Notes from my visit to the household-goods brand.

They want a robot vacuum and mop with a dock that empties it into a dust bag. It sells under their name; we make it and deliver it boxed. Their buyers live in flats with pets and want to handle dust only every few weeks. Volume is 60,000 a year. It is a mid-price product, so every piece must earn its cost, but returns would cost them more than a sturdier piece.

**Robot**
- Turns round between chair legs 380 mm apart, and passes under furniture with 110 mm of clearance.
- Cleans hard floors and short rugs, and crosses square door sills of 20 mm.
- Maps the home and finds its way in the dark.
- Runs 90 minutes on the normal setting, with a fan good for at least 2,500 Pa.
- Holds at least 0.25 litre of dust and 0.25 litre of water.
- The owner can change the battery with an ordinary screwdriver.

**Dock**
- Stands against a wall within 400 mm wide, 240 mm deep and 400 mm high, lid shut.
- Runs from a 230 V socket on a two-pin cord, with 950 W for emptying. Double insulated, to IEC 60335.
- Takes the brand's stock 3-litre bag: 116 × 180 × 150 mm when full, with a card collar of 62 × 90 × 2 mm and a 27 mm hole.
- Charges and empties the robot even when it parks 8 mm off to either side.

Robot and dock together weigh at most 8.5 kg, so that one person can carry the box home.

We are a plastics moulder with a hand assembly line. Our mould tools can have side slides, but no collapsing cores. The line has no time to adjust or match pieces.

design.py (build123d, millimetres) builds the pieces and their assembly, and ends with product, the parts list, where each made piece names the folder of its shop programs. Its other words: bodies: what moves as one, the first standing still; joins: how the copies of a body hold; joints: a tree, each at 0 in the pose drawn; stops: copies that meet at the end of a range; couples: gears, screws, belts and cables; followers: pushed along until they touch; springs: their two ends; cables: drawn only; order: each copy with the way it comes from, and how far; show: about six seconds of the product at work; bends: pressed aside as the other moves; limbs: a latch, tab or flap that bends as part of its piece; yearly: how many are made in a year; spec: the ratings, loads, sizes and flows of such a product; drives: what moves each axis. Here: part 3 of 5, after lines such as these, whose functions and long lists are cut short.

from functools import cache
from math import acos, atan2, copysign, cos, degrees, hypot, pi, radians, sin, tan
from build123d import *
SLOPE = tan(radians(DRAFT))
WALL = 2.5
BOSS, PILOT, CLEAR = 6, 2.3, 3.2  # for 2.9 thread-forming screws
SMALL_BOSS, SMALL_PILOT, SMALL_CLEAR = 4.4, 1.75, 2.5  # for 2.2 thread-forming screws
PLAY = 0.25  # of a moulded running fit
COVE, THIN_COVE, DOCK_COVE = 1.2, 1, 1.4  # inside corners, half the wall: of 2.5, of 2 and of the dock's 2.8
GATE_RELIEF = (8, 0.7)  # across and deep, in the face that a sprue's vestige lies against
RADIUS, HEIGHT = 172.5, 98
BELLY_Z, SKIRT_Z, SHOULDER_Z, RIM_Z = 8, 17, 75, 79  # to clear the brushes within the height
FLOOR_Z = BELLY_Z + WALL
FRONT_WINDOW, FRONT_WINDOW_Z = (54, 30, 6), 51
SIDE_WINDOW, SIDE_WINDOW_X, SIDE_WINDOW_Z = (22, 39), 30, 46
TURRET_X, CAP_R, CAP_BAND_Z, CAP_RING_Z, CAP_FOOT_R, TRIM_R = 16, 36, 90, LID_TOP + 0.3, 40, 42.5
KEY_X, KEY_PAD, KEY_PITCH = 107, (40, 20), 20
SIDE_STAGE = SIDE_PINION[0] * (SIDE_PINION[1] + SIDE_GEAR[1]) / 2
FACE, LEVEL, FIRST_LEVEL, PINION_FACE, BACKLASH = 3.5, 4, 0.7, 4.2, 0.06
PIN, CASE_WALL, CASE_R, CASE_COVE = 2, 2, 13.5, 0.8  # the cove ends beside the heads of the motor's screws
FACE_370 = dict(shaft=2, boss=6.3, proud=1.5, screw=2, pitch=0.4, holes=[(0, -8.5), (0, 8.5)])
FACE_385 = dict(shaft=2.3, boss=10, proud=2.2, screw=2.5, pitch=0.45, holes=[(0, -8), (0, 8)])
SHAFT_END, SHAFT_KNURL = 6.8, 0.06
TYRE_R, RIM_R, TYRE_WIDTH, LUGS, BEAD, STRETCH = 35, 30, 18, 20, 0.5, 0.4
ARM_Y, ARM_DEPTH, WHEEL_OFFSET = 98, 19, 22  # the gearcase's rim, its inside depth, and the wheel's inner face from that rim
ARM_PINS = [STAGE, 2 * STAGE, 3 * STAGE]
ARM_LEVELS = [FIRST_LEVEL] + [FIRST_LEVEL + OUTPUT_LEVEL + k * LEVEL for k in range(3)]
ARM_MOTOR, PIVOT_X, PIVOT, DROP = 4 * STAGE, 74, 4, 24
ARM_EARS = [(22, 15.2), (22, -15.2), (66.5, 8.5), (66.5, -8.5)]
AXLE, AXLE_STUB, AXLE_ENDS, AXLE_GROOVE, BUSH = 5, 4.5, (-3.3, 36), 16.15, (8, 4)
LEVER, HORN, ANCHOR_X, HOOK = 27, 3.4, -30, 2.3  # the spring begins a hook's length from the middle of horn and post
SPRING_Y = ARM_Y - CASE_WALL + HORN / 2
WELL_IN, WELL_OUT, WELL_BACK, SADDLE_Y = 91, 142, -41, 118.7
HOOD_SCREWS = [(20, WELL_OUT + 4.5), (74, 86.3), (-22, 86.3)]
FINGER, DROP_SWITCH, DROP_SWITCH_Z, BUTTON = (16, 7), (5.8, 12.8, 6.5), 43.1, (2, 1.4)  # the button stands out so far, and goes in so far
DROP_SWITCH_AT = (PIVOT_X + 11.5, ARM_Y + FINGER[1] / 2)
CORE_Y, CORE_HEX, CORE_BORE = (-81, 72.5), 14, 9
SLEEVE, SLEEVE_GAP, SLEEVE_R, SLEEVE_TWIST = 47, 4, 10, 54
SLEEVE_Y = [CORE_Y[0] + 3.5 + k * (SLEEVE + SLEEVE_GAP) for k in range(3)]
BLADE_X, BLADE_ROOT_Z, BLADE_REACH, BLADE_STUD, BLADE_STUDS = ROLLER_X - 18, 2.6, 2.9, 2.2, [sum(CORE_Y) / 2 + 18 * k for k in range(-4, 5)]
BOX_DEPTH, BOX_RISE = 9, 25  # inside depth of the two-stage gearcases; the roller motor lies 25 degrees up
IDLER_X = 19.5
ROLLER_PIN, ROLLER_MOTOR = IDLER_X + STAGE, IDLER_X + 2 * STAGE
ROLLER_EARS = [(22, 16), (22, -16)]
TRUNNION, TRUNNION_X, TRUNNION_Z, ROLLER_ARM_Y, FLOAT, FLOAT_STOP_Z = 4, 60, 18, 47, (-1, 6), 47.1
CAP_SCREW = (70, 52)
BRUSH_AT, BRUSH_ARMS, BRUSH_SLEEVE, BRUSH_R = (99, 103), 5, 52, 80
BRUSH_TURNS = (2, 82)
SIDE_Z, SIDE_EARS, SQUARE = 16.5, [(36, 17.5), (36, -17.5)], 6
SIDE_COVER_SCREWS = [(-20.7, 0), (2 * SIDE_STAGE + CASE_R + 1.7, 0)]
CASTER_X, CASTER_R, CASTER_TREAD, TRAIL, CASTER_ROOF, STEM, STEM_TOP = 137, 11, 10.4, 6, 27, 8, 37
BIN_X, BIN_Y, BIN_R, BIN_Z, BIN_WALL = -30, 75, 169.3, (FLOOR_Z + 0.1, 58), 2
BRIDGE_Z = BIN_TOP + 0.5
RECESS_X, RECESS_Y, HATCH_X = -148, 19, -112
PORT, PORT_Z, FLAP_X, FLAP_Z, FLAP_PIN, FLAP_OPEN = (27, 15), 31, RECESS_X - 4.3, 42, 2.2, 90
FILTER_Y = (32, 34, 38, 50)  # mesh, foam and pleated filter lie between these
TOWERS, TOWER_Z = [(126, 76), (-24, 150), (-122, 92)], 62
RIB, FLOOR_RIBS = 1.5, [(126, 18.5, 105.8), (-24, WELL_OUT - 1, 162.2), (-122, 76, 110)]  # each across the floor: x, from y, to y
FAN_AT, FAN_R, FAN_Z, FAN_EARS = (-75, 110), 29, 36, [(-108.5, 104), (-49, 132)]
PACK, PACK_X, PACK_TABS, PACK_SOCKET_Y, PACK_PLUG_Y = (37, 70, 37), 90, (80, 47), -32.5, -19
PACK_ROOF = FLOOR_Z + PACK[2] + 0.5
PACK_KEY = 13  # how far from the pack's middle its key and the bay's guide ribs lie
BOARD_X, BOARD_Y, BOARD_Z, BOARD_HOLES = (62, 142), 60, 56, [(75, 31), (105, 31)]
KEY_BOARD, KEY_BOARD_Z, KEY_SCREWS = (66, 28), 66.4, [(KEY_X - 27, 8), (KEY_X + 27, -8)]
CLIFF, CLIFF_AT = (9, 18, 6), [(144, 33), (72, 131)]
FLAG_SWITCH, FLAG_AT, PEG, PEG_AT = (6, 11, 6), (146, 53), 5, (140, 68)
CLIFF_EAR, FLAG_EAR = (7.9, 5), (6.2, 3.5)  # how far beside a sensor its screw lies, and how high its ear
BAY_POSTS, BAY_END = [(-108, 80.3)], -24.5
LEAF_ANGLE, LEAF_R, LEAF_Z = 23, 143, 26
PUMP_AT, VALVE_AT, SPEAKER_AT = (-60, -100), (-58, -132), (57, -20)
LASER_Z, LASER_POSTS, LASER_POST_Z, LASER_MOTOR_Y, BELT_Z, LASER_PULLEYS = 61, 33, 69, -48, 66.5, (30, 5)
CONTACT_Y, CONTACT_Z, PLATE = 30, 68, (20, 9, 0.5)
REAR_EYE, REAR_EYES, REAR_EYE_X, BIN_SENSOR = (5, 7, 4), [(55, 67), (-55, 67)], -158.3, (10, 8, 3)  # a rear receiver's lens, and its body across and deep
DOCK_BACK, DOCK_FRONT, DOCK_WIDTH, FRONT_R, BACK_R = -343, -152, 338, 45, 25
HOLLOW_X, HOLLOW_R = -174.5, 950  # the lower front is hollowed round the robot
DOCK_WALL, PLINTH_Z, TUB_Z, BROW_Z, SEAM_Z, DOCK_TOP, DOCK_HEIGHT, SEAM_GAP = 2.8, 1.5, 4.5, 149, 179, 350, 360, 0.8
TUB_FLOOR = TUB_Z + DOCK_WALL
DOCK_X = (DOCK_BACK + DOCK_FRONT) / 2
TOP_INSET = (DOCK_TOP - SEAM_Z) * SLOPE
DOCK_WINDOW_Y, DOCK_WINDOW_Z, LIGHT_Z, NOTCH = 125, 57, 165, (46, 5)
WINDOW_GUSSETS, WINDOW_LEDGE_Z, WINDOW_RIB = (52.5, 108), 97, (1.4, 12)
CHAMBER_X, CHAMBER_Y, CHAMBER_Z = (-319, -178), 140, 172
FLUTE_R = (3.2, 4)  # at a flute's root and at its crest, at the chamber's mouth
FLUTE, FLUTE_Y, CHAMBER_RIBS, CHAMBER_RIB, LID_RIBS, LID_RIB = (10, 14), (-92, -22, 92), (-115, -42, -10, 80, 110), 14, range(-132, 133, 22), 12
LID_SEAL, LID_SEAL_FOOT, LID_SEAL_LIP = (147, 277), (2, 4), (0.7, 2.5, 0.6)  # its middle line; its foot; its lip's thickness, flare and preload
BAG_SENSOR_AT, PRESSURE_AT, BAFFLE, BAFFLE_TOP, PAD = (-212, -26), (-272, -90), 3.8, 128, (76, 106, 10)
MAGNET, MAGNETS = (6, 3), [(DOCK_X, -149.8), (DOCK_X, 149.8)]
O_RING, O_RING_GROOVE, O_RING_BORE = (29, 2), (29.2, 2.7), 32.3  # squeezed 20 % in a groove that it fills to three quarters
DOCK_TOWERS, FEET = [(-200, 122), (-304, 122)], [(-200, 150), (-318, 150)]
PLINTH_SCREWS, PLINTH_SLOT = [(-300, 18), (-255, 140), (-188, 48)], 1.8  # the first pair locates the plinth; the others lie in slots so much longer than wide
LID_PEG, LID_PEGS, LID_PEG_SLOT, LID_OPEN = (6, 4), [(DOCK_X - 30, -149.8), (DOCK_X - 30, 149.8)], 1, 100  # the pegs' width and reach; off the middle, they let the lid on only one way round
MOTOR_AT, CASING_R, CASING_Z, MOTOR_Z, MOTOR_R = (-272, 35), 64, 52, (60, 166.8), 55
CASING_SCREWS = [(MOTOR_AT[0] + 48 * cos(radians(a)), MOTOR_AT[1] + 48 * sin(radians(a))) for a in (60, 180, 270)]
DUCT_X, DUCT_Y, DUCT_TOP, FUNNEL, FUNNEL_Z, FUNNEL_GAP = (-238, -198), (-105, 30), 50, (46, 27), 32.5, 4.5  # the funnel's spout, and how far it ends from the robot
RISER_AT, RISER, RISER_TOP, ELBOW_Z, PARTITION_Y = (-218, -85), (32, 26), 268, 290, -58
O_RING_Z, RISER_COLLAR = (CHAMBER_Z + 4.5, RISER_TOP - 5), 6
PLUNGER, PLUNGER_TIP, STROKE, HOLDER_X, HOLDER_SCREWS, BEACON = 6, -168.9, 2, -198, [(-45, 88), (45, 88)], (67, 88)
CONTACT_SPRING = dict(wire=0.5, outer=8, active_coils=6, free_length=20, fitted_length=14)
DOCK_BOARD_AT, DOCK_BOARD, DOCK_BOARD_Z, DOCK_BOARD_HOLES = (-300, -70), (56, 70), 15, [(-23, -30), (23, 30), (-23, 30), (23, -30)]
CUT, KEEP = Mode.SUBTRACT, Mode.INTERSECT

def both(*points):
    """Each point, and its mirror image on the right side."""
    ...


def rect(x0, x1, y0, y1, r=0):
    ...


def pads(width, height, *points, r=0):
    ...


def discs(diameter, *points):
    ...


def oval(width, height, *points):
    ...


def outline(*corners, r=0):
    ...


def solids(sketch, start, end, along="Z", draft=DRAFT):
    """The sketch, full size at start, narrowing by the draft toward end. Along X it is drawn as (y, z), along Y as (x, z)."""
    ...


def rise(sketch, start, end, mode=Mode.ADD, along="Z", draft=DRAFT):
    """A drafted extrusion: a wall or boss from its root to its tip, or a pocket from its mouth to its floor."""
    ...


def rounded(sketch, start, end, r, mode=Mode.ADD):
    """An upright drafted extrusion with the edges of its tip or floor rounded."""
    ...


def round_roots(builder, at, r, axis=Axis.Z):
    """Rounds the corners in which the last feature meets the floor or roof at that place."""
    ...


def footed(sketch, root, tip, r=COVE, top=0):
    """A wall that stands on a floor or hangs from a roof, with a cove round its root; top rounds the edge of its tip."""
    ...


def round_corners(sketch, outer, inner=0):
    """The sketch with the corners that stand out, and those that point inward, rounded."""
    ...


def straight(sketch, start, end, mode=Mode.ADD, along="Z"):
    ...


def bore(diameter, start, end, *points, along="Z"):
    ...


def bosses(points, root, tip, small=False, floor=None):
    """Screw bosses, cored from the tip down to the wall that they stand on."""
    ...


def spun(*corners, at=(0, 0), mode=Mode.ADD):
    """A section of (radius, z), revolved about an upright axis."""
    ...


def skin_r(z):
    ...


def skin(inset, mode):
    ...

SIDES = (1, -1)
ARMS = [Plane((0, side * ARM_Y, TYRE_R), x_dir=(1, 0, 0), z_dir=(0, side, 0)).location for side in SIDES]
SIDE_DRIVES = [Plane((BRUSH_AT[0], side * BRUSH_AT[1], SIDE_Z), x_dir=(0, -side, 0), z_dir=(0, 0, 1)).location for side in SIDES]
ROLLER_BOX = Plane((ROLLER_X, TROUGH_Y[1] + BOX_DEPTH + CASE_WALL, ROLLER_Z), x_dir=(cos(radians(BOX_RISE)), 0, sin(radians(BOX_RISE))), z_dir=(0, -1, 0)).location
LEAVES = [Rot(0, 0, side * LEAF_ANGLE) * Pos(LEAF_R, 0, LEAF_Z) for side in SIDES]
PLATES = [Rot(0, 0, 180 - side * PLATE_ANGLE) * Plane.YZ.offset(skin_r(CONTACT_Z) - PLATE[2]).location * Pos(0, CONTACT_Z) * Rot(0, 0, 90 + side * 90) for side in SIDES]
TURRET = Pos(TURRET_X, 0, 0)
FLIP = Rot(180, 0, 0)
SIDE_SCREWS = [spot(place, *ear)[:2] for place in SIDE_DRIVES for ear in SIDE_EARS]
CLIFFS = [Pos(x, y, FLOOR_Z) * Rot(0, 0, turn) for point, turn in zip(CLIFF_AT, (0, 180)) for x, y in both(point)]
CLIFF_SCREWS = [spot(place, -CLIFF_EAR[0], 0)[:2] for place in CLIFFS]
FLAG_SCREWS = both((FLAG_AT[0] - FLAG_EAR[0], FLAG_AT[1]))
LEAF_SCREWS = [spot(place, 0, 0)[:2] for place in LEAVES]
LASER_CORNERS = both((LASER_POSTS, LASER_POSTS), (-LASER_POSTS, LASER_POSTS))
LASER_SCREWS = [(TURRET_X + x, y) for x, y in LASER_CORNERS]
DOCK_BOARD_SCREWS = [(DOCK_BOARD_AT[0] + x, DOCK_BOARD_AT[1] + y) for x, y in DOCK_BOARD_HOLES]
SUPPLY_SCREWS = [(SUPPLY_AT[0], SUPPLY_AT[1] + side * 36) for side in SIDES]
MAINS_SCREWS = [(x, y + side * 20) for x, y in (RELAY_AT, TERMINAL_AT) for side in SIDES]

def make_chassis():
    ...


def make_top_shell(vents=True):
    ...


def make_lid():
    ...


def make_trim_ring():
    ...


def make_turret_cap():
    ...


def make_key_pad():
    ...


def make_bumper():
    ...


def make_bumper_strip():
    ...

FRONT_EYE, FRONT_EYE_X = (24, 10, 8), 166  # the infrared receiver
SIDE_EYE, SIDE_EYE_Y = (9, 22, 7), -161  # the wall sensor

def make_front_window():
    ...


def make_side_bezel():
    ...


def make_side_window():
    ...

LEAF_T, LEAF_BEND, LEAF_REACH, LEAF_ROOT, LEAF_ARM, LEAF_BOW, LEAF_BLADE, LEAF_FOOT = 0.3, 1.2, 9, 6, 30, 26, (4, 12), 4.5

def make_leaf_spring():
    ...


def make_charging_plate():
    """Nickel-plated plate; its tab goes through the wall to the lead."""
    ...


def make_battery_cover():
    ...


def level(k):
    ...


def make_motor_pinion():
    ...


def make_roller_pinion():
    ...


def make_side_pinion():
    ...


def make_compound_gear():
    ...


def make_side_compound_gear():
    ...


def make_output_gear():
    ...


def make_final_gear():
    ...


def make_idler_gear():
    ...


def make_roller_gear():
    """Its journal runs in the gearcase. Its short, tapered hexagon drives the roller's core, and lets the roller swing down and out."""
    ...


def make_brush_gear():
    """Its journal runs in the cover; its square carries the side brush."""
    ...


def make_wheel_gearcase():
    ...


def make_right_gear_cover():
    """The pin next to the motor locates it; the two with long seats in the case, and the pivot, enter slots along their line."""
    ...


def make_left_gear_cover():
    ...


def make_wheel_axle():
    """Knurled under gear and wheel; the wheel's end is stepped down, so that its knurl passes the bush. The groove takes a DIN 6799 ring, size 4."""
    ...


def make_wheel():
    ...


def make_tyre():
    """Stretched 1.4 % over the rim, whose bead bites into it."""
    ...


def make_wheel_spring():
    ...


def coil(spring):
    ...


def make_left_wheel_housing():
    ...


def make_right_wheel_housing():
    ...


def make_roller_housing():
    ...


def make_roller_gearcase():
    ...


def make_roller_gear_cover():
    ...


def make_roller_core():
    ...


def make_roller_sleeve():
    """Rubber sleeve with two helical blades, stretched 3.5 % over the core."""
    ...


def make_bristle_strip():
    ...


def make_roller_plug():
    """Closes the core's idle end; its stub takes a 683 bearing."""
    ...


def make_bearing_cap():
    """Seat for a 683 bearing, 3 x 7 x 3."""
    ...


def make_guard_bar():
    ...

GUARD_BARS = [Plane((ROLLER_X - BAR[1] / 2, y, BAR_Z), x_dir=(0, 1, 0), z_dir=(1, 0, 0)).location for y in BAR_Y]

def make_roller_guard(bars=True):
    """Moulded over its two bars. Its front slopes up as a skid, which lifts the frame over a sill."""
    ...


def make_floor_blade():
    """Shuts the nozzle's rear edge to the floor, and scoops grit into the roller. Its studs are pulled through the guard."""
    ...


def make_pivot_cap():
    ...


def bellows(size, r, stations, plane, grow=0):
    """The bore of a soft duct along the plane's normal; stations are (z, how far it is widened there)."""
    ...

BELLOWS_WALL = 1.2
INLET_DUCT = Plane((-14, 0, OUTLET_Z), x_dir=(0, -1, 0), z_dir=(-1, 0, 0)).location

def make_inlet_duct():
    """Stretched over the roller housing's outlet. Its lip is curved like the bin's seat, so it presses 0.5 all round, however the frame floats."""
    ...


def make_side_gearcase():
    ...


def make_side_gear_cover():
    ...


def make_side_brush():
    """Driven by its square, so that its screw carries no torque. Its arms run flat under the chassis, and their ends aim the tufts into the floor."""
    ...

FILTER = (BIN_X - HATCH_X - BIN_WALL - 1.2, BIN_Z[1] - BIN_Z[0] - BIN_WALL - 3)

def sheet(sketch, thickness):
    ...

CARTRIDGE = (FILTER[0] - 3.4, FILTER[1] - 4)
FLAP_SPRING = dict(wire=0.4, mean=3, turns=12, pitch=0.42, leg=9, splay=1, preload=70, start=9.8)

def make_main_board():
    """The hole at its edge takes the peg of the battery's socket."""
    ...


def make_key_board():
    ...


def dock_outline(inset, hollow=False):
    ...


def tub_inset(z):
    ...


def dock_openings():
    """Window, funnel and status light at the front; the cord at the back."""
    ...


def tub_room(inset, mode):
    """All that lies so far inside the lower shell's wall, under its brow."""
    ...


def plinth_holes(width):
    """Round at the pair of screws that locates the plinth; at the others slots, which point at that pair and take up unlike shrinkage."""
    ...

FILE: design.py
def make_lower_shell():
    lip_z = SEAM_Z + 3
    with BuildPart() as shell:
        rise(dock_outline(0), SEAM_Z, BROW_Z)
        rise(dock_outline(tub_inset(BROW_Z), True), BROW_Z, TUB_Z)
        rise(dock_outline(1.5), SEAM_Z, lip_z)
        rounded(dock_outline(DOCK_WALL + tub_inset(lip_z)) & rect(DOCK_X, 0, -DOCK_WIDTH, DOCK_WIDTH), lip_z, BROW_Z + DOCK_WALL, DOCK_COVE, CUT)
        rounded(dock_outline(DOCK_WALL + tub_inset(lip_z), True), lip_z, TUB_FLOOR, DOCK_COVE, CUT)
        # Towers for the upper shell, sockets for the plinth, bosses for what stands inside
        rise(discs(23, *both(*DOCK_TOWERS)), TUB_FLOOR, CHAMBER_Z)
        # A baffle between each pair of towers carries a sound pad, 30 behind the open grille
        (front, y), (back, _) = DOCK_TOWERS
        footed(round_corners(discs(23.4, *both(*DOCK_TOWERS)) + pads(front - back, BAFFLE, *both(((front + back) / 2, y))), 0, 2), TUB_FLOOR, BAFFLE_TOP, DOCK_COVE)
        rounded(discs(18.5, *both(*DOCK_TOWERS)), TUB_Z, CHAMBER_Z - WALL, COVE, CUT)
        bore(CLEAR, CHAMBER_Z - WALL, CHAMBER_Z, *both(*DOCK_TOWERS))
        rise(plinth_holes(10.8), TUB_FLOOR, TUB_Z + 11)
        rise(plinth_holes(BOSS + 0.7), TUB_Z, TUB_Z + 9, CUT)
        straight(plinth_holes(CLEAR + 0.2), TUB_Z + 9, TUB_Z + 11, CUT)
        bosses(CASING_SCREWS + SUPPLY_SCREWS + MAINS_SCREWS, TUB_FLOOR, TUB_FLOOR + 9)
        bosses(DOCK_BOARD_SCREWS, TUB_FLOOR, DOCK_BOARD_Z, small=True)
        rise(duct_outline(2.35) - duct_outline(3.8), TUB_FLOOR, TUB_FLOOR + 1)
        add([hole for holes in dock_openings().values() for hole in holes], mode=CUT)
    return shell.part


def make_plinth():
    with BuildPart() as plinth:
        straight(dock_outline(tub_inset(TUB_Z) + 0.8, True), PLINTH_Z, TUB_Z)
        bosses(both(*PLINTH_SCREWS), TUB_Z, TUB_Z + 9)
        bore(14, PLINTH_Z, TUB_Z, *both(*DOCK_TOWERS))
        bore(10.6, PLINTH_Z, 3, *both(*FEET))
        bore(GATE_RELIEF[0], TUB_Z, TUB_Z - GATE_RELIEF[1], (DOCK_X, 0))  # clears the lower shell's sprue
    return plinth.part


def chamber_outline(grow=0):
    (deep, wide), (root, crest) = FLUTE, FLUTE_R
    plan = rect(CHAMBER_X[0] - grow, CHAMBER_X[1] + grow, -CHAMBER_Y - grow, CHAMBER_Y + grow, 20 + grow)
    return round_corners(plan - pads(2 * (deep - grow), wide - 2 * grow, *[(x, y) for x in CHAMBER_X for y in FLUTE_Y]), root + grow, crest - grow)


def o_ring_bore(mouth, end, at=(0, 0)):
    """The riser's O-ring enters it from below, by a lead-in."""
    rise(discs(O_RING_BORE + 0.1, at), mouth, end, CUT)
    rise(discs(O_RING_BORE + 1.3, at), mouth, mouth + 1.8, CUT, draft=20)


def make_upper_shell():
    floor, deck, side_y = CHAMBER_Z + WALL, DOCK_TOP - DOCK_WALL, DOCK_WIDTH / 2 - TOP_INSET
    with BuildPart() as shell:
        rise(dock_outline(0), SEAM_Z + SEAM_GAP, DOCK_TOP)
        chamfer(shell.edges().group_by(Axis.Z)[-1], 0.8)
        rounded(dock_outline(DOCK_WALL), SEAM_Z + SEAM_GAP, deck, DOCK_COVE, CUT)
        rise(dock_outline(1.35), SEAM_Z + SEAM_GAP, SEAM_Z + 3.3, CUT)
        # Finger notch under the lid
        rise(rect(DOCK_X - NOTCH[0] / 2 - WALL, DOCK_X + NOTCH[0] / 2 + WALL, -side_y + 1, -side_y + 6), deck, DOCK_TOP - NOTCH[1] - WALL)
        lowest, *_, highest = shell.edges(Select.LAST).filter_by(Axis.X).group_by(Axis.Z)
        fillet([lowest.sort_by(Axis.Y)[0], highest.sort_by(Axis.Y)[-1]], COVE)
        rise(rect(DOCK_X - NOTCH[0] / 2, DOCK_X + NOTCH[0] / 2, -side_y - 4, -side_y + 3.5, 2), DOCK_TOP, DOCK_TOP - NOTCH[1], CUT)
        # Bag chamber; flutes in its walls and ribs on its floor bear 30 kPa and keep air ways open round the bag
        rounded(chamber_outline(WALL), deck, CHAMBER_Z, COVE + WALL)
        round_roots(shell, deck, COVE)
        rounded(chamber_outline(), DOCK_TOP, floor, COVE, CUT)
        rise(pads(CHAMBER_X[1] - CHAMBER_X[0] - 2, RIB + 0.2, *[(sum(CHAMBER_X) / 2, y) for y in CHAMBER_RIBS]), floor, floor + CHAMBER_RIB)
        footed(discs(84, MOTOR_AT), floor, floor + 9.5)
        rounded(discs(80.1, MOTOR_AT), floor + 9.5, floor, 0.8, CUT)
        straight(pads(6, 6, *[(MOTOR_AT[0] + x, MOTOR_AT[1] + y) for x in range(-24, 25, 8) for y in range(-24, 25, 8) if hypot(x, y) < 30]), CHAMBER_Z, floor, CUT)
        footed(discs(O_RING_BORE + 4.6, RISER_AT), floor, floor + RISER_COLLAR)
        o_ring_bore(CHAMBER_Z, floor + RISER_COLLAR, RISER_AT)
        straight(pads(CLIFF[0] - 3, CLIFF[1] - 3, BAG_SENSOR_AT, r=1), CHAMBER_Z, floor, CUT)
        bore(4.15, CHAMBER_Z, floor, PRESSURE_AT)
        rise(pads(30, 1.8, *[(x, PARTITION_Y + side * 2.15) for x in (-290, -250) for side in SIDES]), floor, floor + 8)
        rise(discs(BOSS, *both(*DOCK_TOWERS)), floor, floor + 8)
        bore(PILOT, CHAMBER_Z, floor + 6.2, *both(*DOCK_TOWERS))
        # Pockets for the lid's magnets and pegs
        rise(discs(MAGNET[0] + 4, *MAGNETS), deck, DOCK_TOP - MAGNET[1] - 2)
        rise(discs(MAGNET[0] + 0.2, *MAGNETS), DOCK_TOP, DOCK_TOP - MAGNET[1], CUT)
        rise(peg_holes(LID_PEG[0] + 4), deck, DOCK_TOP - LID_PEG[1] - 2.5)
        rise(peg_holes(LID_PEG[0] + 0.2), DOCK_TOP, DOCK_TOP - LID_PEG[1] - 0.5, CUT)
    return shell.part


def peg_holes(width):
    """Round at the lid's first peg; at the other a slot, which takes up unlike shrinkage and lets the lid tilt off."""
    return discs(width, LID_PEGS[0]) + oval(width, width + LID_PEG_SLOT, LID_PEGS[1])


def seal_outline(grow):
    return pads(LID_SEAL[0] + 2 * grow, LID_SEAL[1] + 2 * grow, (sum(CHAMBER_X) / 2, 0), r=20 + grow)


def make_dock_lid():
    under = DOCK_TOP + SEAM_GAP

    def step(inset, z, to_inset, to_z, mode=Mode.ADD):
        rise(dock_outline(TOP_INSET + inset), z, to_z, mode, draft=degrees(acos(abs(to_z - z) / hypot(to_z - z, to_inset - inset))))

    with BuildPart() as lid:
        step(0, under, 0.15, DOCK_HEIGHT - 1)
        chamfer(lid.edges().group_by(Axis.Z)[-1], 0.7)
        step(2.4, under, 2.5, DOCK_HEIGHT - 3.2, CUT)
        # A sloping groove parts the rim from the middle panel
        step(2.6, DOCK_HEIGHT - 3.2, 10, under + 1)
        step(3, DOCK_HEIGHT - 1, 10.8, under + 3.2, CUT)
        step(13, under + 3.2, 13.3, DOCK_HEIGHT)
        chamfer(lid.edges().group_by(Axis.Z)[-1], 0.8)
        step(15.3, under + 1, 15.5, DOCK_HEIGHT - WALL, CUT)
        # Ribs against the suction run out into a frame, which the suction sets down on the chamber's walls; the seal's groove lies round it
        ceiling, groove, rest = DOCK_HEIGHT - WALL, 0.85 * LID_SEAL_FOOT[0] / 2, DOCK_TOP + 0.2
        middle, span = sum(CHAMBER_X) / 2, CHAMBER_X[1] - CHAMBER_X[0] - 2 * FLUTE[0] - 2
        with BuildPart(mode=Mode.PRIVATE) as ribs:
            rise(pads(LID_SEAL[0], RIB, *[(middle, y) for y in LID_RIBS]), ceiling, ceiling - LID_RIB)
            for side in SIDES:
                corners = [(span / 2 - 12, ceiling - LID_RIB), (span / 2, rest), (span, rest), (span, ceiling - LID_RIB)]
                straight(outline(*[(middle + side * x, z) for x, z in corners]), -CHAMBER_Y, CHAMBER_Y, CUT, "Y")
            straight(seal_outline(-groove - 0.7), ceiling, ceiling - LID_RIB, KEEP)
        add(ribs.part)
        rise(seal_outline(-groove) - seal_outline(-groove - RIB), ceiling, rest)
        rise(seal_outline(groove + RIB) - seal_outline(groove), ceiling, ceiling - LID_SEAL_FOOT[1])
        # Seats for the magnets, and cored pegs that centre the lid
        rise(discs(MAGNET[0] + 2.4, *MAGNETS), DOCK_HEIGHT - WALL, DOCK_TOP)
        rise(discs(MAGNET[0] + 0.2, *MAGNETS), DOCK_TOP, DOCK_TOP + MAGNET[1], CUT)
        rise(discs(MAGNET[0] - 1.4, *MAGNETS), DOCK_TOP + MAGNET[1], DOCK_HEIGHT - WALL, CUT)
        rise(discs(LID_PEG[0], *LID_PEGS), DOCK_HEIGHT - WALL, DOCK_TOP - LID_PEG[1])
        rise(discs(LID_PEG[0] - 3, *LID_PEGS), DOCK_TOP - LID_PEG[1], DOCK_HEIGHT - WALL, CUT)
    return lid.part


def seal_lip(grow):
    """All that lies inside a face of the lid seal's lip."""
    _, flare, preload = LID_SEAL_LIP
    return bellows(LID_SEAL, 20, [(DOCK_TOP - preload, flare), (DOCK_HEIGHT - WALL - LID_SEAL_FOOT[1], 0)], Plane.XY.shift_origin((sum(CHAMBER_X) / 2, 0, 0)), grow)


def make_lid_seal():
    """Its thin lip bends on the deck under 3 N in all, and the suction presses it tight."""
    ceiling, (width, height), lip = DOCK_HEIGHT - WALL, LID_SEAL_FOOT, LID_SEAL_LIP[0]
    with BuildPart() as seal:
        add(seal_lip(lip / 2))
        add(seal_lip(-lip / 2), mode=CUT)
        rise(seal_outline(width / 2) - seal_outline(-width / 2), ceiling - height, ceiling)
    return seal.part


def make_dock_window():
    """Ribs show through it: two gussets that rise from a ledge, and two that hang near its ends."""
    (thick, deep), low, high = WINDOW_RIB, WINDOW_LEDGE_Z, BROW_Z - 2
    back = lambda y: HOLLOW_X + y ** 2 / (2 * HOLLOW_R) - DOCK_WALL - 3
    with BuildPart() as ribs:
        for y, base, apex in zip(WINDOW_GUSSETS, (low, high), (high, low)):
            wedge = solids(outline((back(y) + 1.5, base), (back(y) - deep, base), (back(y) - 0.6, apex), (back(y) + 1.5, apex)), -DOCK_WIDTH, DOCK_WIDTH, "Y", 0)[0]
            add([rib & wedge for rib in solids(pads(thick, high - low, (y, (low + high) / 2), (-y, (low + high) / 2)), back(y) + 1.2, back(y) - deep, "X")])
        rise(pads(2 * WINDOW_GUSSETS[0], thick, (0, low + thick / 2 + 0.4)), back(0) + 2, back(0) - deep / 2, along="X")
    with BuildPart() as window:
        straight(rect(-DOCK_WINDOW_Y - 2.5, DOCK_WINDOW_Y + 2.5, DOCK_WINDOW_Z - 2.8, BROW_Z + 2.5, 1), HOLLOW_X - 10, DOCK_FRONT, along="X")
        tub_room(0.05, KEEP)
        tub_room(2.45, CUT)
        add(ribs.part)
        # Posts for the contact holder, and the contacts' guides
        rise(discs(BOSS + 0.3, *HOLDER_SCREWS), HOLLOW_X - 4, HOLDER_X, along="X")
        bore(PILOT, HOLDER_X, HOLDER_X + 12, *HOLDER_SCREWS, along="X")
        bore(PLUNGER + PLAY, HOLLOW_X - 10, DOCK_FRONT, *[(side * CONTACT_Y, CONTACT_Z) for side in SIDES], along="X")
    return window.part


def make_contact_holder():
    """Its cups seat the contact springs and stop the contacts; its hoods, seen through the window, shade the two beacons."""
    beacons, contacts, brim = [(side * BEACON[0], BEACON[1]) for side in SIDES], [(side * CONTACT_Y, CONTACT_Z) for side in SIDES], HOLDER_X + CONTACT_SPRING["fitted_length"] - STROKE
    with BuildPart() as holder:
        straight(rect(-82, 82, CONTACT_Z - 9, BEACON[1] + 11, 3), HOLDER_X - 2, HOLDER_X, along="X")
        rise(pads(24, 16, *beacons, r=2), HOLDER_X, HOLDER_X + 15, along="X")
        round_roots(holder, HOLDER_X, THIN_COVE, Axis.X)
        rise(pads(20.4, 12.4, *beacons, r=1.3), HOLDER_X + 15, HOLDER_X, CUT, "X")
        round_roots(holder, HOLDER_X, THIN_COVE, Axis.X)
        bore(5.1, HOLDER_X - 2, HOLDER_X, *beacons, along="X")
        bore(CLEAR, HOLDER_X - 2, HOLDER_X, *HOLDER_SCREWS, along="X")
        rise(discs(11.8, *contacts), HOLDER_X, brim, along="X")
        round_roots(holder, HOLDER_X, THIN_COVE, Axis.X)
        rise(discs(CONTACT_SPRING["outer"] + 0.6, *contacts), brim, HOLDER_X, CUT, "X")
        bore(PLUNGER + PLAY, HOLDER_X - 2, HOLDER_X, *contacts, along="X")
    return holder.part


COLLAR = (9.6, 1.5, HOLDER_X + CONTACT_SPRING["fitted_length"] - PLUNGER_TIP)  # across, thick, and its back from the tip
PLUNGER_LENGTH = 35


def make_dock_contact():
    r, (across, thick, back) = PLUNGER / 2, COLLAR
    with BuildPart() as contact:
        with BuildSketch(Plane.XZ):
            with BuildLine():
                RadiusArc((0, 0), (r, -r), r)
                Polyline((r, -r), (r, back + thick), (across / 2, back + thick), (across / 2, back), (r, back), (r, 0.4 - PLUNGER_LENGTH), (r - 0.4, -PLUNGER_LENGTH), (0, -PLUNGER_LENGTH), (0, 0))
            make_face()
        revolve(axis=Axis.Z)
    return contact.part


def make_contact_spring():
    return coil(CONTACT_SPRING)


def make_light_guide():
    with BuildPart() as guide:
        spun((0, 0), (1.25, 0), (1.25, -2.9), (2.9, -2.9), (2.8, -8.5), (1.6, -8.5), (1.55, -4.2), (0, -4.2))
    return guide.part


FUNNEL_BELLOWS = ((FUNNEL[0] - 1, FUNNEL[1] - 1), 6.5, [(0, 0), (10, 0), (14.5, 3.6), (18, 4.4)], Plane.YZ.shift_origin((0, 0, FUNNEL_Z)).offset(-skin_r(FUNNEL_Z) - FUNNEL_GAP - 10))

def make_funnel():
    """Stretched over the duct's rigid spout; only its short, flared lip stands free, and the suction presses that on the robot."""
    with BuildPart() as funnel:
        add(bellows(*FUNNEL_BELLOWS, BELLOWS_WALL))
        add(bellows(*FUNNEL_BELLOWS), mode=CUT)
        skin(0.6, CUT)
    return funnel.part


def duct_mouth():
    return solids(pads(FUNNEL[0] - 4, FUNNEL[1] - 4, (0, FUNNEL_Z), r=5), -RADIUS, DUCT_X[1] - 3.5, "X")


def duct_outline(inset):
    return rect(DUCT_X[0] + inset, DUCT_X[1] - inset, DUCT_Y[0] + inset, DUCT_Y[1] - inset, 6 - inset)


def make_floor_duct():  # welded round a tongue on the lower shell's floor
    with BuildPart() as duct:
        rise(duct_outline(0), TUB_FLOOR, DUCT_TOP)
        rise(pads(*FUNNEL, (0, FUNNEL_Z), r=7), DUCT_X[1] - 1, -skin_r(FUNNEL_Z) - FUNNEL_GAP, along="X")
        fillet(duct.edges(Select.NEW), THIN_COVE)
        footed(discs(RISER[0] + 4.4, RISER_AT), DUCT_TOP, DUCT_TOP + 10, THIN_COVE)
        rounded(duct_outline(2.2), TUB_FLOOR, DUCT_TOP - 2.2, THIN_COVE, CUT)
        rise(discs(RISER[0] + 0.3, RISER_AT), DUCT_TOP + 10, DUCT_TOP, CUT)
        bore(RISER[1], DUCT_TOP - 3, DUCT_TOP, RISER_AT)
        add(duct_mouth(), mode=CUT)
    return duct.part


RISER_CHAMFER = 0.8


def make_riser():  # grooved for two O-rings 29 x 2
    r, inside, length = RISER[0] / 2, RISER[1] / 2, RISER_TOP - DUCT_TOP
    root, half = O_RING_GROOVE[0] / 2, O_RING_GROOVE[1] / 2
    grooves = [(radius, z - DUCT_TOP + side * half) for z in O_RING_Z for radius, side in ((r, -1), (root, -1), (root, 1), (r, 1))]
    with BuildPart() as riser:
        spun((inside, 0), (r, 0), *grooves, (r, length - RISER_CHAMFER), (r - RISER_CHAMFER, length), (inside, length))
    return riser.part


SPIGOT, SPIGOT_END = (28, 24), PARTITION_Y - RISER_AT[1] + 12


def elbow_core():
    return solids(discs(SPIGOT[1]), SPIGOT_END, 0, "Y")


def make_elbow():  # it slips over the riser's upper O-ring
    shoulder = RISER_TOP - ELBOW_Z
    with BuildPart() as elbow:
        rise(discs(RISER[0] + 4.8), shoulder - 10, 18, draft=1)
        fillet(elbow.edges().group_by(Axis.Z)[-1], COVE + 2)
        rise(discs(SPIGOT[0] + 0.5), 0, SPIGOT_END, along="Y")
        o_ring_bore(shoulder - 10, shoulder)
        rounded(discs(RISER[0] - 2), shoulder, 15.6, COVE, CUT)
        add(elbow_core(), mode=CUT)
    return elbow.part


def make_partition():
    low, high = CHAMBER_Z + WALL, DOCK_TOP - 5
    with BuildPart() as plate:
        straight(outline((CHAMBER_X[0] + 2.2, low), (CHAMBER_X[1] - 2.2, low), (CHAMBER_X[1] - 0.4, high), (CHAMBER_X[0] + 0.4, high), r=2), PARTITION_Y - 1.2, PARTITION_Y + 1.2, along="Y")
        bore(SPIGOT[0] + 0.1, PARTITION_Y - 2, PARTITION_Y + 2, (RISER_AT[0], ELBOW_Z), along="Y")
        straight(oval(40, 14, (-275, high - 16)), PARTITION_Y - 2, PARTITION_Y + 2, CUT, "Y")
    return plate.part


def make_fan_casing():
    legs, foot, floor = [(x - MOTOR_AT[0], y - MOTOR_AT[1]) for x, y in CASING_SCREWS], TUB_FLOOR + 9, CASING_Z + WALL
    with BuildPart() as casing:
        rise(discs(2 * CASING_R), CHAMBER_Z - 0.3, CASING_Z)
        rise(discs(2 * (CASING_R - WALL)), CHAMBER_Z - 0.3, floor, CUT)
        rise(discs(12.6, *legs), CASING_Z, foot)
        rise(discs(8.6, *legs), floor, foot + 2, CUT)
        bore(CLEAR, foot, foot + 2, *legs)
        rise(discs(54), floor, floor + 12)
        rise(discs(50.2), floor + 12, floor, CUT)
        # The exhaust leaves through the floor
        bore(15, CASING_Z, floor, *[(44 * cos(radians(a)), 44 * sin(radians(a))) for a in range(0, 360, 30) if a not in (60, 180, 270)])
    return casing.part


def make_motor_cushion():  # squeezed 15 %, so that it holds the starting torque
    floor = MOTOR_Z[0] - CASING_Z - WALL
    with BuildPart() as cushion:
        spun((8, 0), (25.2, 0), (25.2, 14), (19.3, 14), (19.3, floor), (8, floor))
    return cushion.part


def make_motor_seal():  # squeezed 35 %
    return sheet(discs(90) - discs(70), 8)


def make_motor_filter():
    return sheet(discs(82), 8)


def make_sound_pad():
    return sheet(pads(*PAD[:2], r=4), PAD[2])


# ---------------------------------------------------------------- Bought parts

@cache
def screw(d, length, head, high, point):
    """Pan head with a cross recess."""
    with BuildPart() as part:
        spun((0, -length), (d / 2 - point * 0.45, -length), (d / 2, point - length), (d / 2, 0), (head / 2, 0), (head / 2, 0.55 * high), (head / 3, high), (0, high))
        straight(pads(0.55 * head, 0.13 * head) + pads(0.13 * head, 0.55 * head), high, 0.45 * high, CUT)
    return part.part


def pin(d, length):
    with BuildPart() as part:
        straight(discs(d), 0, length)
        chamfer(part.edges().filter_by(GeomType.CIRCLE), d / 10)
    return part.part


def ring(outside, inside, length):
    return sheet(discs(outside) - discs(inside), length)


def make_spring_ring():
    return sheet(discs(9) - discs(4) - outline((0, -1.5), (5, -2.8), (5, 2.8), (0, 1.5)), 0.7)


def motor_can(d, length, face=FACE_370, encoder=False):
    """Face on z = 0 with two tapped holes; the shaft points to +Z."""
    with BuildPart() as can:
        straight(discs(d), -length, 0)
        chamfer(can.edges().filter_by(GeomType.CIRCLE), 0.7)
        straight(discs(face["boss"]), 0, face["proud"])
        if encoder:
            straight(discs(d - 2), -length - 1.2, -length)
            straight(pads(8, 3, (0, 9), (0, -9)), -length - 3.8, -length - 1.2)
        else:
            straight(pads(0.6, 2.4, (d / 2 - 4, 0), (4 - d / 2, 0)), -length - 2.5, -length)
        bore(face["shaft"] + 0.08, -length - 2, face["proud"])
        bore(face["screw"], 0, -3.5, *face["holes"])
    return can.part


def motor_rotor(length, face=FACE_370, encoder=False):
    with BuildPart() as rotor:
        straight(discs(face["shaft"]), -length - 4.2 * encoder, SHAFT_END)
        straight(discs(face["shaft"] + SHAFT_KNURL), SHAFT_END - PINION_FACE, SHAFT_END - 0.5)
        if encoder:
            straight(discs(12), -length - 3.7, -length - 1.5)
    return rotor.part


def make_fan_housing():
    with BuildPart() as fan:
        straight(discs(2 * FAN_R), 0, 16)
        straight(discs(30), 16, 28)
        straight(pads(26, 24, (0, 0), r=2), 28, 29.6)
        for x, y in FAN_EARS:
            at = Vector(x - FAN_AT[0], y - FAN_AT[1])
            straight(discs(8, at) + discs(8, at * 0.86), 0, 2)
            bore(CLEAR, 0, 2, at)
        bore(2 * FAN_R - 3, 1.5, 14.5)
        bore(26, 0, 2)
        bore(3.06, 14, 27)
        straight(Rot(0, 0, 115) * rect(20, 35, -14, 14), 2.5, 13.5, CUT)
    return fan.part


def impeller(r, eye, low, high, blades, shaft, shaft_end):
    """Back plate on z = high, blades down to z = low."""
    way = 1 if high > low else -1
    with BuildPart() as wheel:
        straight(discs(2 * r), high, high - way)
        with BuildSketch() as vanes:
            with PolarLocations((r + eye) / 2, blades):
                Rectangle(r - eye - 1, 0.9, rotation=30)
        straight(vanes.sketch, high - way, low)
        straight(discs(shaft), high, shaft_end)
    return wheel.part


def make_dock_motor():
    low, high = MOTOR_Z
    with BuildPart() as motor:
        spun((0, low), (20, low), (20, low + 14), (36, low + 20), (38, low + 20), (38, high - 40), (MOTOR_R, high - 36), (MOTOR_R, high - 4), (MOTOR_R - 6, high), (18, high), (18, high - 2), (MOTOR_R - 7, high - 2),
             (MOTOR_R - 2, high - 6), (MOTOR_R - 2, high - 34), (4.03, high - 34), (4.03, low + 4), (0, low + 4))
        bore(10, high - 42, high - 33, *[(46 * cos(radians(a)), 46 * sin(radians(a))) for a in range(0, 360, 45)])
        straight(pads(92, 14), low + 22, low + 36)
        bore(8.06, low + 4, high - 30)
    return motor.part


def make_laser_base():
    top = LASER_Z + 2.5
    with BuildPart() as base:
        straight(discs(72) + discs(28, (0, LASER_MOTOR_Y)), LASER_Z, top)
        for angle in (45, 135):
            straight(Rot(0, 0, angle) * oval(2 * LASER_POSTS * 2 ** 0.5 + 9, 9), LASER_Z, top)
        straight(discs(6.5, *LASER_CORNERS), top, LASER_POST_Z)
        straight(discs(24.4, (0, LASER_MOTOR_Y)), LASER_Z - 12, LASER_Z)
        straight(discs(25), top, top + 9)
        bore(SMALL_CLEAR, LASER_Z, LASER_POST_Z, *LASER_CORNERS)
        bore(4.6, LASER_Z, LASER_POST_Z - 3, *LASER_CORNERS)
        bore(2.06, top, LASER_Z - 10, (0, LASER_MOTOR_Y))
    return base.part


def pulley_section(r, low):
    return [(r + 1, low), (r + 1, BELT_Z - 1.2), (r, BELT_Z - 0.8), (r, BELT_Z + 0.8), (r + 1, BELT_Z + 1.2), (r + 1, BELT_Z + 2)]


def make_laser_rotor():
    low, r = LASER_Z + 2.7, LASER_PULLEYS[0]
    with BuildPart() as rotor:
        spun((12.53, low), *pulley_section(r, low), (r + 1, CAP_BAND_Z + 1), (r - 1, CAP_BAND_Z + 3), (0, CAP_BAND_Z + 3), (0, low + 8.9), (12.53, low + 8.9))
        # Laser and camera look out side by side
        bore(7, -r - 2, -r + 9, (-12, RIM_Z + 5.5), (12, RIM_Z + 5.5), along="X")
    return rotor.part


def make_laser_pulley():
    low = LASER_Z + 2.7
    with BuildPart() as pulley:
        spun((0, LASER_Z - 9.9), (1, LASER_Z - 9.9), (1, low), *pulley_section(LASER_PULLEYS[1], low), (0, BELT_Z + 2))
    return pulley.part


def make_laser_belt():
    large, small = (r + 0.75 for r in LASER_PULLEYS)
    down = (large - small) / -LASER_MOTOR_Y
    across = (1 - down ** 2) ** 0.5
    touch = lambda r, y, side: (side * r * across, y - r * down)
    with BuildPart() as belt:
        with BuildLine() as path:
            Line(touch(small, LASER_MOTOR_Y, 1), touch(large, 0, 1))
            ThreePointArc(touch(large, 0, 1), (0, large), touch(large, 0, -1))
            Line(touch(large, 0, -1), touch(small, LASER_MOTOR_Y, -1))
            ThreePointArc(touch(small, LASER_MOTOR_Y, -1), (0, LASER_MOTOR_Y - small), touch(small, LASER_MOTOR_Y, 1))
        with BuildSketch(Plane(path.wire() @ 0, z_dir=path.wire() % 0)):
            Circle(0.75)
        sweep(path=path.wire())
    return belt.part


def make_battery():
    with BuildPart() as pack:
        straight(pads(PACK[0], PACK[2], (0, PACK[2] / 2), r=9), -PACK[1] / 2, PACK[1] / 2, along="Y")
        straight(pads(14, 2.4, (0, PACK_SOCKET_Y)), PACK[2], PACK[2] - 8, CUT)
        rise(pads(15.6, 4, (0, PACK_SOCKET_Y)), PACK[2], PACK[2] - 1.2, CUT, draft=35)
        straight(pads(3, 2.6, (PACK_KEY, -PACK[1] / 2)), 4, PACK[2] - 3)
    return pack.part


def make_battery_socket():
    """Its three blades enter the pack as that is pushed up into its bay."""
    with BuildPart() as socket_body:
        straight(pads(20, 7), 0, 1.2)
        straight(pads(16, 4), 1.2, 6)
        straight(pads(3, 0.8, (-4.5, 0), (0, 0), (4.5, 0)), 0, -7)
    return socket_body.part


def sensor(size):
    """A sensor with two lenses in its underside."""
    with BuildPart() as part:
        straight(pads(*size[:2]), 0, size[2])
        bore(4, 0, 1.5, *([(0, -4), (0, 4)] if size[1] > size[0] else [(-5, 0), (5, 0)]))
    return part.part


def sensor_ear(size, ear):
    reach, z = ear
    straight(rect(-reach - 2.4, -size[0] / 2, -5.5, 5.5), z, z + 1)
    bore(SMALL_CLEAR, z, z + 1, (-reach, 0))


def make_cliff_sensor():
    with BuildPart() as part:
        add(sensor(CLIFF))
        sensor_ear(CLIFF, CLIFF_EAR)
    return part.part


def make_rear_receiver():
    lens, across, deep = REAR_EYE
    with BuildPart() as receiver:
        straight(discs(lens), 0, 4.3)
        fillet(receiver.edges().group_by(Axis.Z)[-1], 1.8)
        straight(pads(across, across), -deep, 0)
    return receiver.part


def make_pressure_switch():
    with BuildPart() as switch:
        spun((0, -10), (10, -10), (11, -9), (11, 0), (2, 0), (2, 7), (0.8, 7), (0.8, -2), (0, -2))
    return switch.part


def make_flag_switch():
    with BuildPart() as switch:
        straight(pads(*FLAG_SWITCH[:2]), 0, FLAG_SWITCH[2])
        straight(pads(FLAG_SWITCH[0], 3), 2, FLAG_SWITCH[2], CUT)
        sensor_ear(FLAG_SWITCH, FLAG_EAR)
    return switch.part


def make_drop_switch():
    with BuildPart() as switch:
        straight(pads(*DROP_SWITCH[:2]), 0, DROP_SWITCH[2])
        bore(2.5, 0, 3.4)
        straight(pads(0.9, 0.5, (0, -5), (0, 0), (0, 5)), DROP_SWITCH[2], DROP_SWITCH[2] + 3)
    return switch.part


def make_switch_button():
    with BuildPart() as button:
        straight(discs(2.4), -BUTTON[0], 3.3 - BUTTON[1])
    return button.part


def make_pump():
    with BuildPart() as pump:
        spun((0, 0), (10.5, 0), (10.5, 22), (11.5, 22), (11.5, 35), (0, 35))
        straight(discs(3.2, (-5, 0), (5, 0)), 35, 41)
    return pump.part


def make_check_valve():
    with BuildPart() as valve:
        straight(discs(9), 0, 18)
        straight(discs(3.2), 18, 24)
        straight(discs(3.2, (0, 13)), 0, 10, along="Y")
    return valve.part


def make_tank_valve():
    """Keeps the water in when the bin is out; the pump draws it open."""
    with BuildPart() as valve:
        spun((0.9, -1), (3, -1), (3, 0), (1.95, 0), (1.95, 3), (1.2, 6), (0.9, 6))
    return valve.part


def make_speaker():
    with BuildPart() as speaker:
        spun((0, 2), (8.5, 0), (10, 0), (10, 3.5), (6, 4.5), (6, 7), (0, 7))
    return speaker.part


def make_pleated_filter():
    depth = FILTER_Y[3] - FILTER_Y[2]
    with BuildPart() as cartridge:
        straight(pads(*CARTRIDGE), 0, depth)
        for side in SIDES:
            straight(pads(1.6, CARTRIDGE[1] - 5, *[(4.4 * k + side * 1.1, 0) for k in range(-7, 8)]), depth * (side > 0), depth / 2 - side * (depth / 2 - 1), CUT)
    return cartridge.part


def make_dust_bag():
    front, low = PARTITION_Y + 1.25, CHAMBER_Z + WALL + CHAMBER_RIB
    with BuildPart() as bag:
        straight(rect(-306.5, -190.5, low, DOCK_TOP - 12, 16), front + 2, 126, along="Y")
        straight(pads(62, 90, (RISER_AT[0], ELBOW_Z), r=5), front, front + 2, along="Y")
        straight(rect(-305.7, -191.3, low + 0.8, DOCK_TOP - 12.8, 15.2), front + 2.8, 125.2, CUT, "Y")
        bore(SPIGOT[0] - 0.8, front, front + 3, (RISER_AT[0], ELBOW_Z), along="Y")
    return bag.part


def potted_module(width, length, height, ears):
    with BuildPart() as module:
        straight(pads(width, length, r=2), 0, height)
        straight(oval(10, 2 * ears + 10), 0, 2)
        bore(CLEAR, 0, 2, *both((0, ears)))
    return module.part


def make_cord_grip():
    with BuildPart() as grip:
        spun((3, -6.5), (4.6, -6.5), (5.7, -3.6), (5.7, -3), (5, -3), (5, 0), (7, 0), (7, 2), (4.2, 14), (3, 14))
    return grip.part


def make_mains_plug():
    with BuildPart() as plug:
        spun((0, 0), (5, 0), (7, 14), (18, 26), (18, 44), (0, 44))
        straight(discs(4.8, (0, -9.5), (0, 9.5)), 44, 63)
    return plug.part


def led(d, length):
    with BuildPart() as lamp:
        straight(discs(d), 0, length)
        fillet(lamp.edges().group_by(Axis.Z)[-1], d / 2 - 0.15)
        straight(discs(d + 0.8), 0, 1)
        straight(pads(0.5, 0.5, (-1.25, 0), (1.25, 0)), -4, 0)
    return lamp.part


def magnet(d, high):
    with BuildPart() as disc:
        straight(discs(d), 0, high)
        chamfer(disc.edges().filter_by(GeomType.CIRCLE), 0.2)
    return disc.part


def make_o_ring():
    with BuildPart() as seal:
        Torus(sum(O_RING) / 2, O_RING[1] / 2)
    return seal.part


def make_foot():
    with BuildPart() as foot:
        spun((0, 0), (5, 0), (4.2, -3), (0, -3))
    return foot.part


# ---------------------------------------------------------------- Places of the copies

def at(points, z, turn=Location()):
    return [Pos(x, y, z) * turn for x, y in points]


def within(frames, places):
    return [frame * place for frame in frames for place in places]


def facing(origin, z_dir, x_dir):
    return Plane(origin, x_dir=x_dir, z_dir=z_dir).location


def motor_seat(x, depth):
    return Pos(x, 0, depth + CASE_WALL) * FLIP


def motor_screws(x, depth, face=FACE_370):
    return at([(x + u, v) for u, v in face["holes"]], depth, FLIP)


ROLLER_FACE = ROLLER_BOX.position.Y
IDLE_END = ROLLER_BOX * Pos(0, 0, ROLLER_FACE - CORE_Y[0]) * FLIP
SLEEVES = [ROLLER_BOX * Pos(0, 0, ROLLER_FACE - y - SLEEVE) * Rot(0, 0, 60 * k) for k, y in enumerate(SLEEVE_Y[::-1])]
BRUSHES = [Pos(x, y, 0) * Rot(0, 0, turn) for (x, y), turn in zip(both(BRUSH_AT), BRUSH_TURNS)]
WHEELS = within(ARMS, [Pos(0, 0, WHEEL_OFFSET + TYRE_WIDTH / 2)])
DROP_SWITCHES = at(both(DROP_SWITCH_AT), DROP_SWITCH_Z)
FLAP_SPRING_AT = Pos(FLAP_X, FLAP_SPRING["start"], FLAP_Z)
FILTERS = [facing(((BIN_X - BIN_WALL + HATCH_X) / 2, y, BIN_Z[0] + BIN_WALL + FILTER[1] / 2), (0, 1, 0), (1, 0, 0)) for y in FILTER_Y[:3]]
CONTACTS = [facing((PLUNGER_TIP, side * CONTACT_Y, CONTACT_Z), (1, 0, 0), (0, 1, 0)) for side in SIDES]
LIGHT = facing((DOCK_FRONT - tub_inset(LIGHT_Z), 0, LIGHT_Z), (1, 0, 0), (0, 1, 0))
PAD_Z = BAFFLE_TOP - 2 - PAD[1] / 2
SOUND_PADS = [facing((sum(x for x, _ in DOCK_TOWERS) / 2, side * (DOCK_TOWERS[0][1] + BAFFLE / 2 - (PAD_Z - TUB_FLOOR) * SLOPE), PAD_Z), (0, side, SLOPE), (1, 0, 0)) for side in SIDES]
PLUG_AT = (DOCK_BACK - 60, 150, 18)

# Each kind of screw, by what it holds
SCREWS = {
    "Screw 2.9": {
        "shell": at(both(*TOWERS), TOWER_Z - WALL, FLIP), "housing": at(both(*HOOD_SCREWS), TYRE_R + WALL), "leaf": at(LEAF_SCREWS, LEAF_Z + LEAF_T),
        "left side drive": at(SIDE_SCREWS[:2], SIDE_Z + 1.6), "right side drive": at(SIDE_SCREWS[2:], SIDE_Z + 1.6),
        "fan": at(FAN_EARS, FAN_Z + 2), "caster": at([(CASTER_X, 0)], STEM_TOP + 1.2), "battery": at(both(PACK_TABS), FLOOR_Z + 0.5, FLIP), "bay": at(both(*BAY_POSTS), BRIDGE_Z + WALL),
        "dock": at(both(*DOCK_TOWERS), CHAMBER_Z - WALL, FLIP), "plinth": at(both(*PLINTH_SCREWS), TUB_Z + 11), "casing": at(CASING_SCREWS, TUB_FLOOR + 11), "modules": at(SUPPLY_SCREWS + MAINS_SCREWS, TUB_FLOOR + 11),
        "holder": [facing((HOLDER_X - 2, y, z), (-1, 0, 0), (0, 1, 0)) for y, z in HOLDER_SCREWS]},
    "Screw 2.2": {
        "left arm": within(ARMS[:1], at(ARM_EARS, -CASE_WALL, FLIP)), "right arm": within(ARMS[1:], at(ARM_EARS, -CASE_WALL, FLIP)), "pivot": at(both(CAP_SCREW), TRUNNION_Z + 1.8),
        "board": at(both(*BOARD_HOLES), BOARD_Z + 1.6), "keys": at(KEY_SCREWS, KEY_BOARD_Z, FLIP), "left brush": at([BRUSH_AT], 4.5, FLIP), "right brush": at(both(BRUSH_AT)[1:], 4.5, FLIP),
        "left side cover": within(SIDE_DRIVES[:1], at(SIDE_COVER_SCREWS, -CASE_WALL, FLIP)), "right side cover": within(SIDE_DRIVES[1:], at(SIDE_COVER_SCREWS, -CASE_WALL, FLIP)),
        "dock board": at(DOCK_BOARD_SCREWS, DOCK_BOARD_Z + 1.6), "sensors": at(CLIFF_SCREWS, FLOOR_Z + CLIFF_EAR[1] + 1) + at(FLAG_SCREWS, FLOOR_Z + FLAG_EAR[1] + 1)},
    "Long screw": {"roller box": within([ROLLER_BOX], at(ROLLER_EARS, -CASE_WALL, FLIP))},
    "Motor screw": {  # with a locking patch
        "left motor": within(ARMS[:1], motor_screws(ARM_MOTOR, ARM_DEPTH)), "right motor": within(ARMS[1:], motor_screws(ARM_MOTOR, ARM_DEPTH)),
        "left side motor": within(SIDE_DRIVES[:1], motor_screws(2 * SIDE_STAGE, BOX_DEPTH)), "right side motor": within(SIDE_DRIVES[1:], motor_screws(2 * SIDE_STAGE, BOX_DEPTH))},
    "Roller motor screw": {"roller motor": within([ROLLER_BOX], motor_screws(ROLLER_MOTOR, BOX_DEPTH, FACE_385))},
    "Laser screw": {"laser": at(LASER_SCREWS, LASER_POST_Z - 3, FLIP)}}


def screws(role):
    """The names of the screws that do one job."""
    for kind, roles in SCREWS.items():
        jobs = [job for job, places in roles.items() for _ in places]
        if role in roles:
            return [f"{kind}-{k + 1}" for k, job in enumerate(jobs) if job == role]


def each(places, piece):
    if isinstance(places, dict):
        places = [place for group in places.values() for place in group]
    return [place * piece for place in places]


if __name__ == "__main__":
    assembly = Compound(children=[
        make_chassis(),  # Chassis-1
        make_top_shell(),  # Top shell-1
        make_lid(),  # Lid-1
        TURRET * make_trim_ring(),  # Trim ring-1
        TURRET * make_turret_cap(),  # Turret cap-1
        Pos(KEY_X, 0, 0) * make_key_pad(),  # Key pad-1
        Pos(KEY_X, 0, KEY_BOARD_Z) * make_key_board(),  # Key board-1
        Pos(0, 0, BOARD_Z) * make_main_board(),  # Main board-1
        make_bumper(),  # Bumper-1
        make_bumper_strip(),  # Bumper strip-1
        make_front_window(),  # Front window-1
        make_side_bezel(),  # Side bezel-1
        make_side_window(),  # Side window-1
        facing((FRONT_EYE_X + 3, 0, FRONT_WINDOW_Z), (-1, 0, 0), (0, 1, 0)) * sensor(FRONT_EYE),  # Dock receiver-1
        facing((SIDE_WINDOW_X, SIDE_EYE_Y - 1, SIDE_WINDOW_Z), (0, 1, 0), (1, 0, 0)) * sensor(SIDE_EYE),  # Wall sensor-1
        *each([facing((REAR_EYE_X, y, z), (-1, 0, 0), (0, 1, 0)) for y, z in REAR_EYES], make_rear_receiver()),  # Rear receiver
        *each(LEAVES, make_leaf_spring()),  # Leaf spring
        *each(at(both(FLAG_AT), FLOOR_Z), make_flag_switch()),  # Bumper switch
        *each(CLIFFS, make_cliff_sensor()),  # Cliff sensor
        *each(PLATES, make_charging_plate()),  # Charging plate
        Pos(PACK_X, 0, FLOOR_Z) * make_battery(),  # Battery-1
        Pos(PACK_X, PACK_SOCKET_Y, PACK_ROOF) * make_battery_socket(),  # Battery socket-1
        Pos(PACK_X, 0, 0) * make_battery_cover(),  # Battery cover-1
        Pos(*SPEAKER_AT, FLOOR_Z) * make_speaker(),  # Speaker-1
        TURRET * make_laser_base(),  # Laser base-1
        TURRET * make_laser_rotor(),  # Laser rotor-1
        Pos(TURRET_X, LASER_MOTOR_Y, 0) * make_laser_pulley(),  # Laser pulley-1
        Pos(TURRET_X, 0, BELT_Z) * make_laser_belt(),  # Laser belt-1
        *each(ARMS, make_wheel_gearcase()),  # Wheel gearcase
        ARMS[0] * make_left_gear_cover(),  # Left gear cover-1
        ARMS[1] * make_right_gear_cover(),  # Right gear cover-1
        *each(within(ARMS, [motor_seat(ARM_MOTOR, ARM_DEPTH)]), motor_can(24.4, 27, encoder=True)),  # Wheel motor
        *each(within(ARMS, [motor_seat(ARM_MOTOR, ARM_DEPTH)]), motor_rotor(27, encoder=True)),  # Wheel motor rotor
        *each(within(ARMS, [Pos(ARM_MOTOR, 0, ARM_LEVELS[3] - 0.5)]), make_motor_pinion()),  # Motor pinion
        ROLLER_BOX * Pos(ROLLER_MOTOR, 0, level(1) - 0.3) * make_roller_pinion(),  # Roller pinion-1
        *each(within(ARMS, [Pos(x, 0, z) for x, z in zip(ARM_PINS[1:], ARM_LEVELS[1:])]) + [ROLLER_BOX * Pos(ROLLER_PIN, 0, level(0))], make_compound_gear()),  # Compound gear
        *each(within(ARMS, [Pos(ARM_PINS[0], 0, ARM_LEVELS[0])]), make_output_gear()),  # Output gear
        *each(within(ARMS, [Pos(x, 0, -1) for x in ARM_PINS]), pin(PIN, ARM_DEPTH + 2)),  # Long gear pin
        *each(within(ARMS, [Pos(0, 0, level(0))]), make_final_gear()),  # Final gear
        *each(ARMS, make_wheel_axle()),  # Wheel axle
        *each(within(ARMS, [Pos(0, 0, AXLE_GROOVE + 0.025)]), make_spring_ring()),  # Spring ring
        *each(within(ARMS, [Pos(0, 0, ARM_DEPTH + CASE_WALL - BUSH[1]), Pos(0, 0, 0.5 - BUSH[1])]), ring(BUSH[0], AXLE, BUSH[1])),  # Axle bush
        *each(WHEELS, make_wheel()),  # Wheel
        *each(WHEELS, make_tyre()),  # Tyre
        *each(within(ARMS, [Pos(PIVOT_X, 0, WELL_IN - ARM_Y)]), pin(PIVOT, 30)),  # Pivot pin
        *each([facing((ANCHOR_X + HOOK, side * SPRING_Y, TYRE_R + LEVER), (1, 0, 0), (0, 1, 0)) for side in SIDES], make_wheel_spring()),  # Wheel spring
        make_left_wheel_housing(),  # Left wheel housing-1
        make_right_wheel_housing(),  # Right wheel housing-1
        *each(DROP_SWITCHES, make_drop_switch()),  # Drop switch
        *each(DROP_SWITCHES, make_switch_button()),  # Switch button
        make_roller_housing(),  # Roller housing-1
        ROLLER_BOX * make_roller_gearcase(),  # Roller gearcase-1
        ROLLER_BOX * make_roller_gear_cover(),  # Roller gear cover-1
        ROLLER_BOX * motor_seat(ROLLER_MOTOR, BOX_DEPTH) * motor_can(27.7, 38, FACE_385),  # Roller motor-1
        ROLLER_BOX * motor_seat(ROLLER_MOTOR, BOX_DEPTH) * motor_rotor(38, FACE_385),  # Roller motor rotor-1
        ROLLER_BOX * Pos(IDLER_X, 0, level(0)) * make_idler_gear(),  # Idler gear-1
        ROLLER_BOX * Pos(0, 0, level(0)) * make_roller_gear(),  # Roller gear-1
        *each(within([ROLLER_BOX], at([(IDLER_X, 0), (ROLLER_PIN, 0)], -1)) + within(SIDE_DRIVES, [Pos(SIDE_STAGE, 0, -1)]), pin(PIN, 11)),  # Short gear pin
        ROLLER_BOX * Pos(0, 0, ROLLER_FACE - CORE_Y[1]) * make_roller_core(),  # Roller core-1
        *each(SLEEVES, make_roller_sleeve()),  # Roller sleeve
        *each(within(SLEEVES, [Location(), Rot(0, 0, 180)]), make_bristle_strip()),  # Bristle strip
        IDLE_END * make_roller_plug(),  # Roller plug-1
        IDLE_END * Pos(0, 0, -6.3) * ring(4.3, 3, 3),  # Bearing inner ring-1
        IDLE_END * Pos(0, 0, -6.3) * ring(7, 4.4, 3),  # Bearing outer ring-1
        IDLE_END * Pos(0, 0, -3.3) * make_bearing_cap(),  # Bearing cap-1
        make_roller_guard(),  # Roller guard-1
        *each(GUARD_BARS, make_guard_bar()),  # Guard bar
        Pos(BLADE_X, 0, 0) * make_floor_blade(),  # Floor blade-1
        *each(at(both((TRUNNION_X, CAP_SCREW[1])), TRUNNION_Z), make_pivot_cap()),  # Pivot cap
        INLET_DUCT * make_inlet_duct(),  # Inlet duct-1
        *each(SIDE_DRIVES, make_side_gearcase()),  # Side gearcase
        *each(SIDE_DRIVES, make_side_gear_cover()),  # Side gear cover
        *each(within(SIDE_DRIVES, [motor_seat(2 * SIDE_STAGE, BOX_DEPTH)]), motor_can(24.4, 19)),  # Side motor
        *each(within(SIDE_DRIVES, [motor_seat(2 * SIDE_STAGE, BOX_DEPTH)]), motor_rotor(19)),  # Side motor rotor
        *each(within(SIDE_DRIVES, [Pos(2 * SIDE_STAGE, 0, level(1) - 0.3)]), make_side_pinion()),  # Side pinion
        *each(within(SIDE_DRIVES, [Pos(SIDE_STAGE, 0, level(0))]), make_side_compound_gear()),  # Side compound gear

        *each(within(SIDE_DRIVES, [Pos(0, 0, level(0))]), make_brush_gear()),  # Brush gear
        *each(BRUSHES, make_side_brush()),  # Side brush
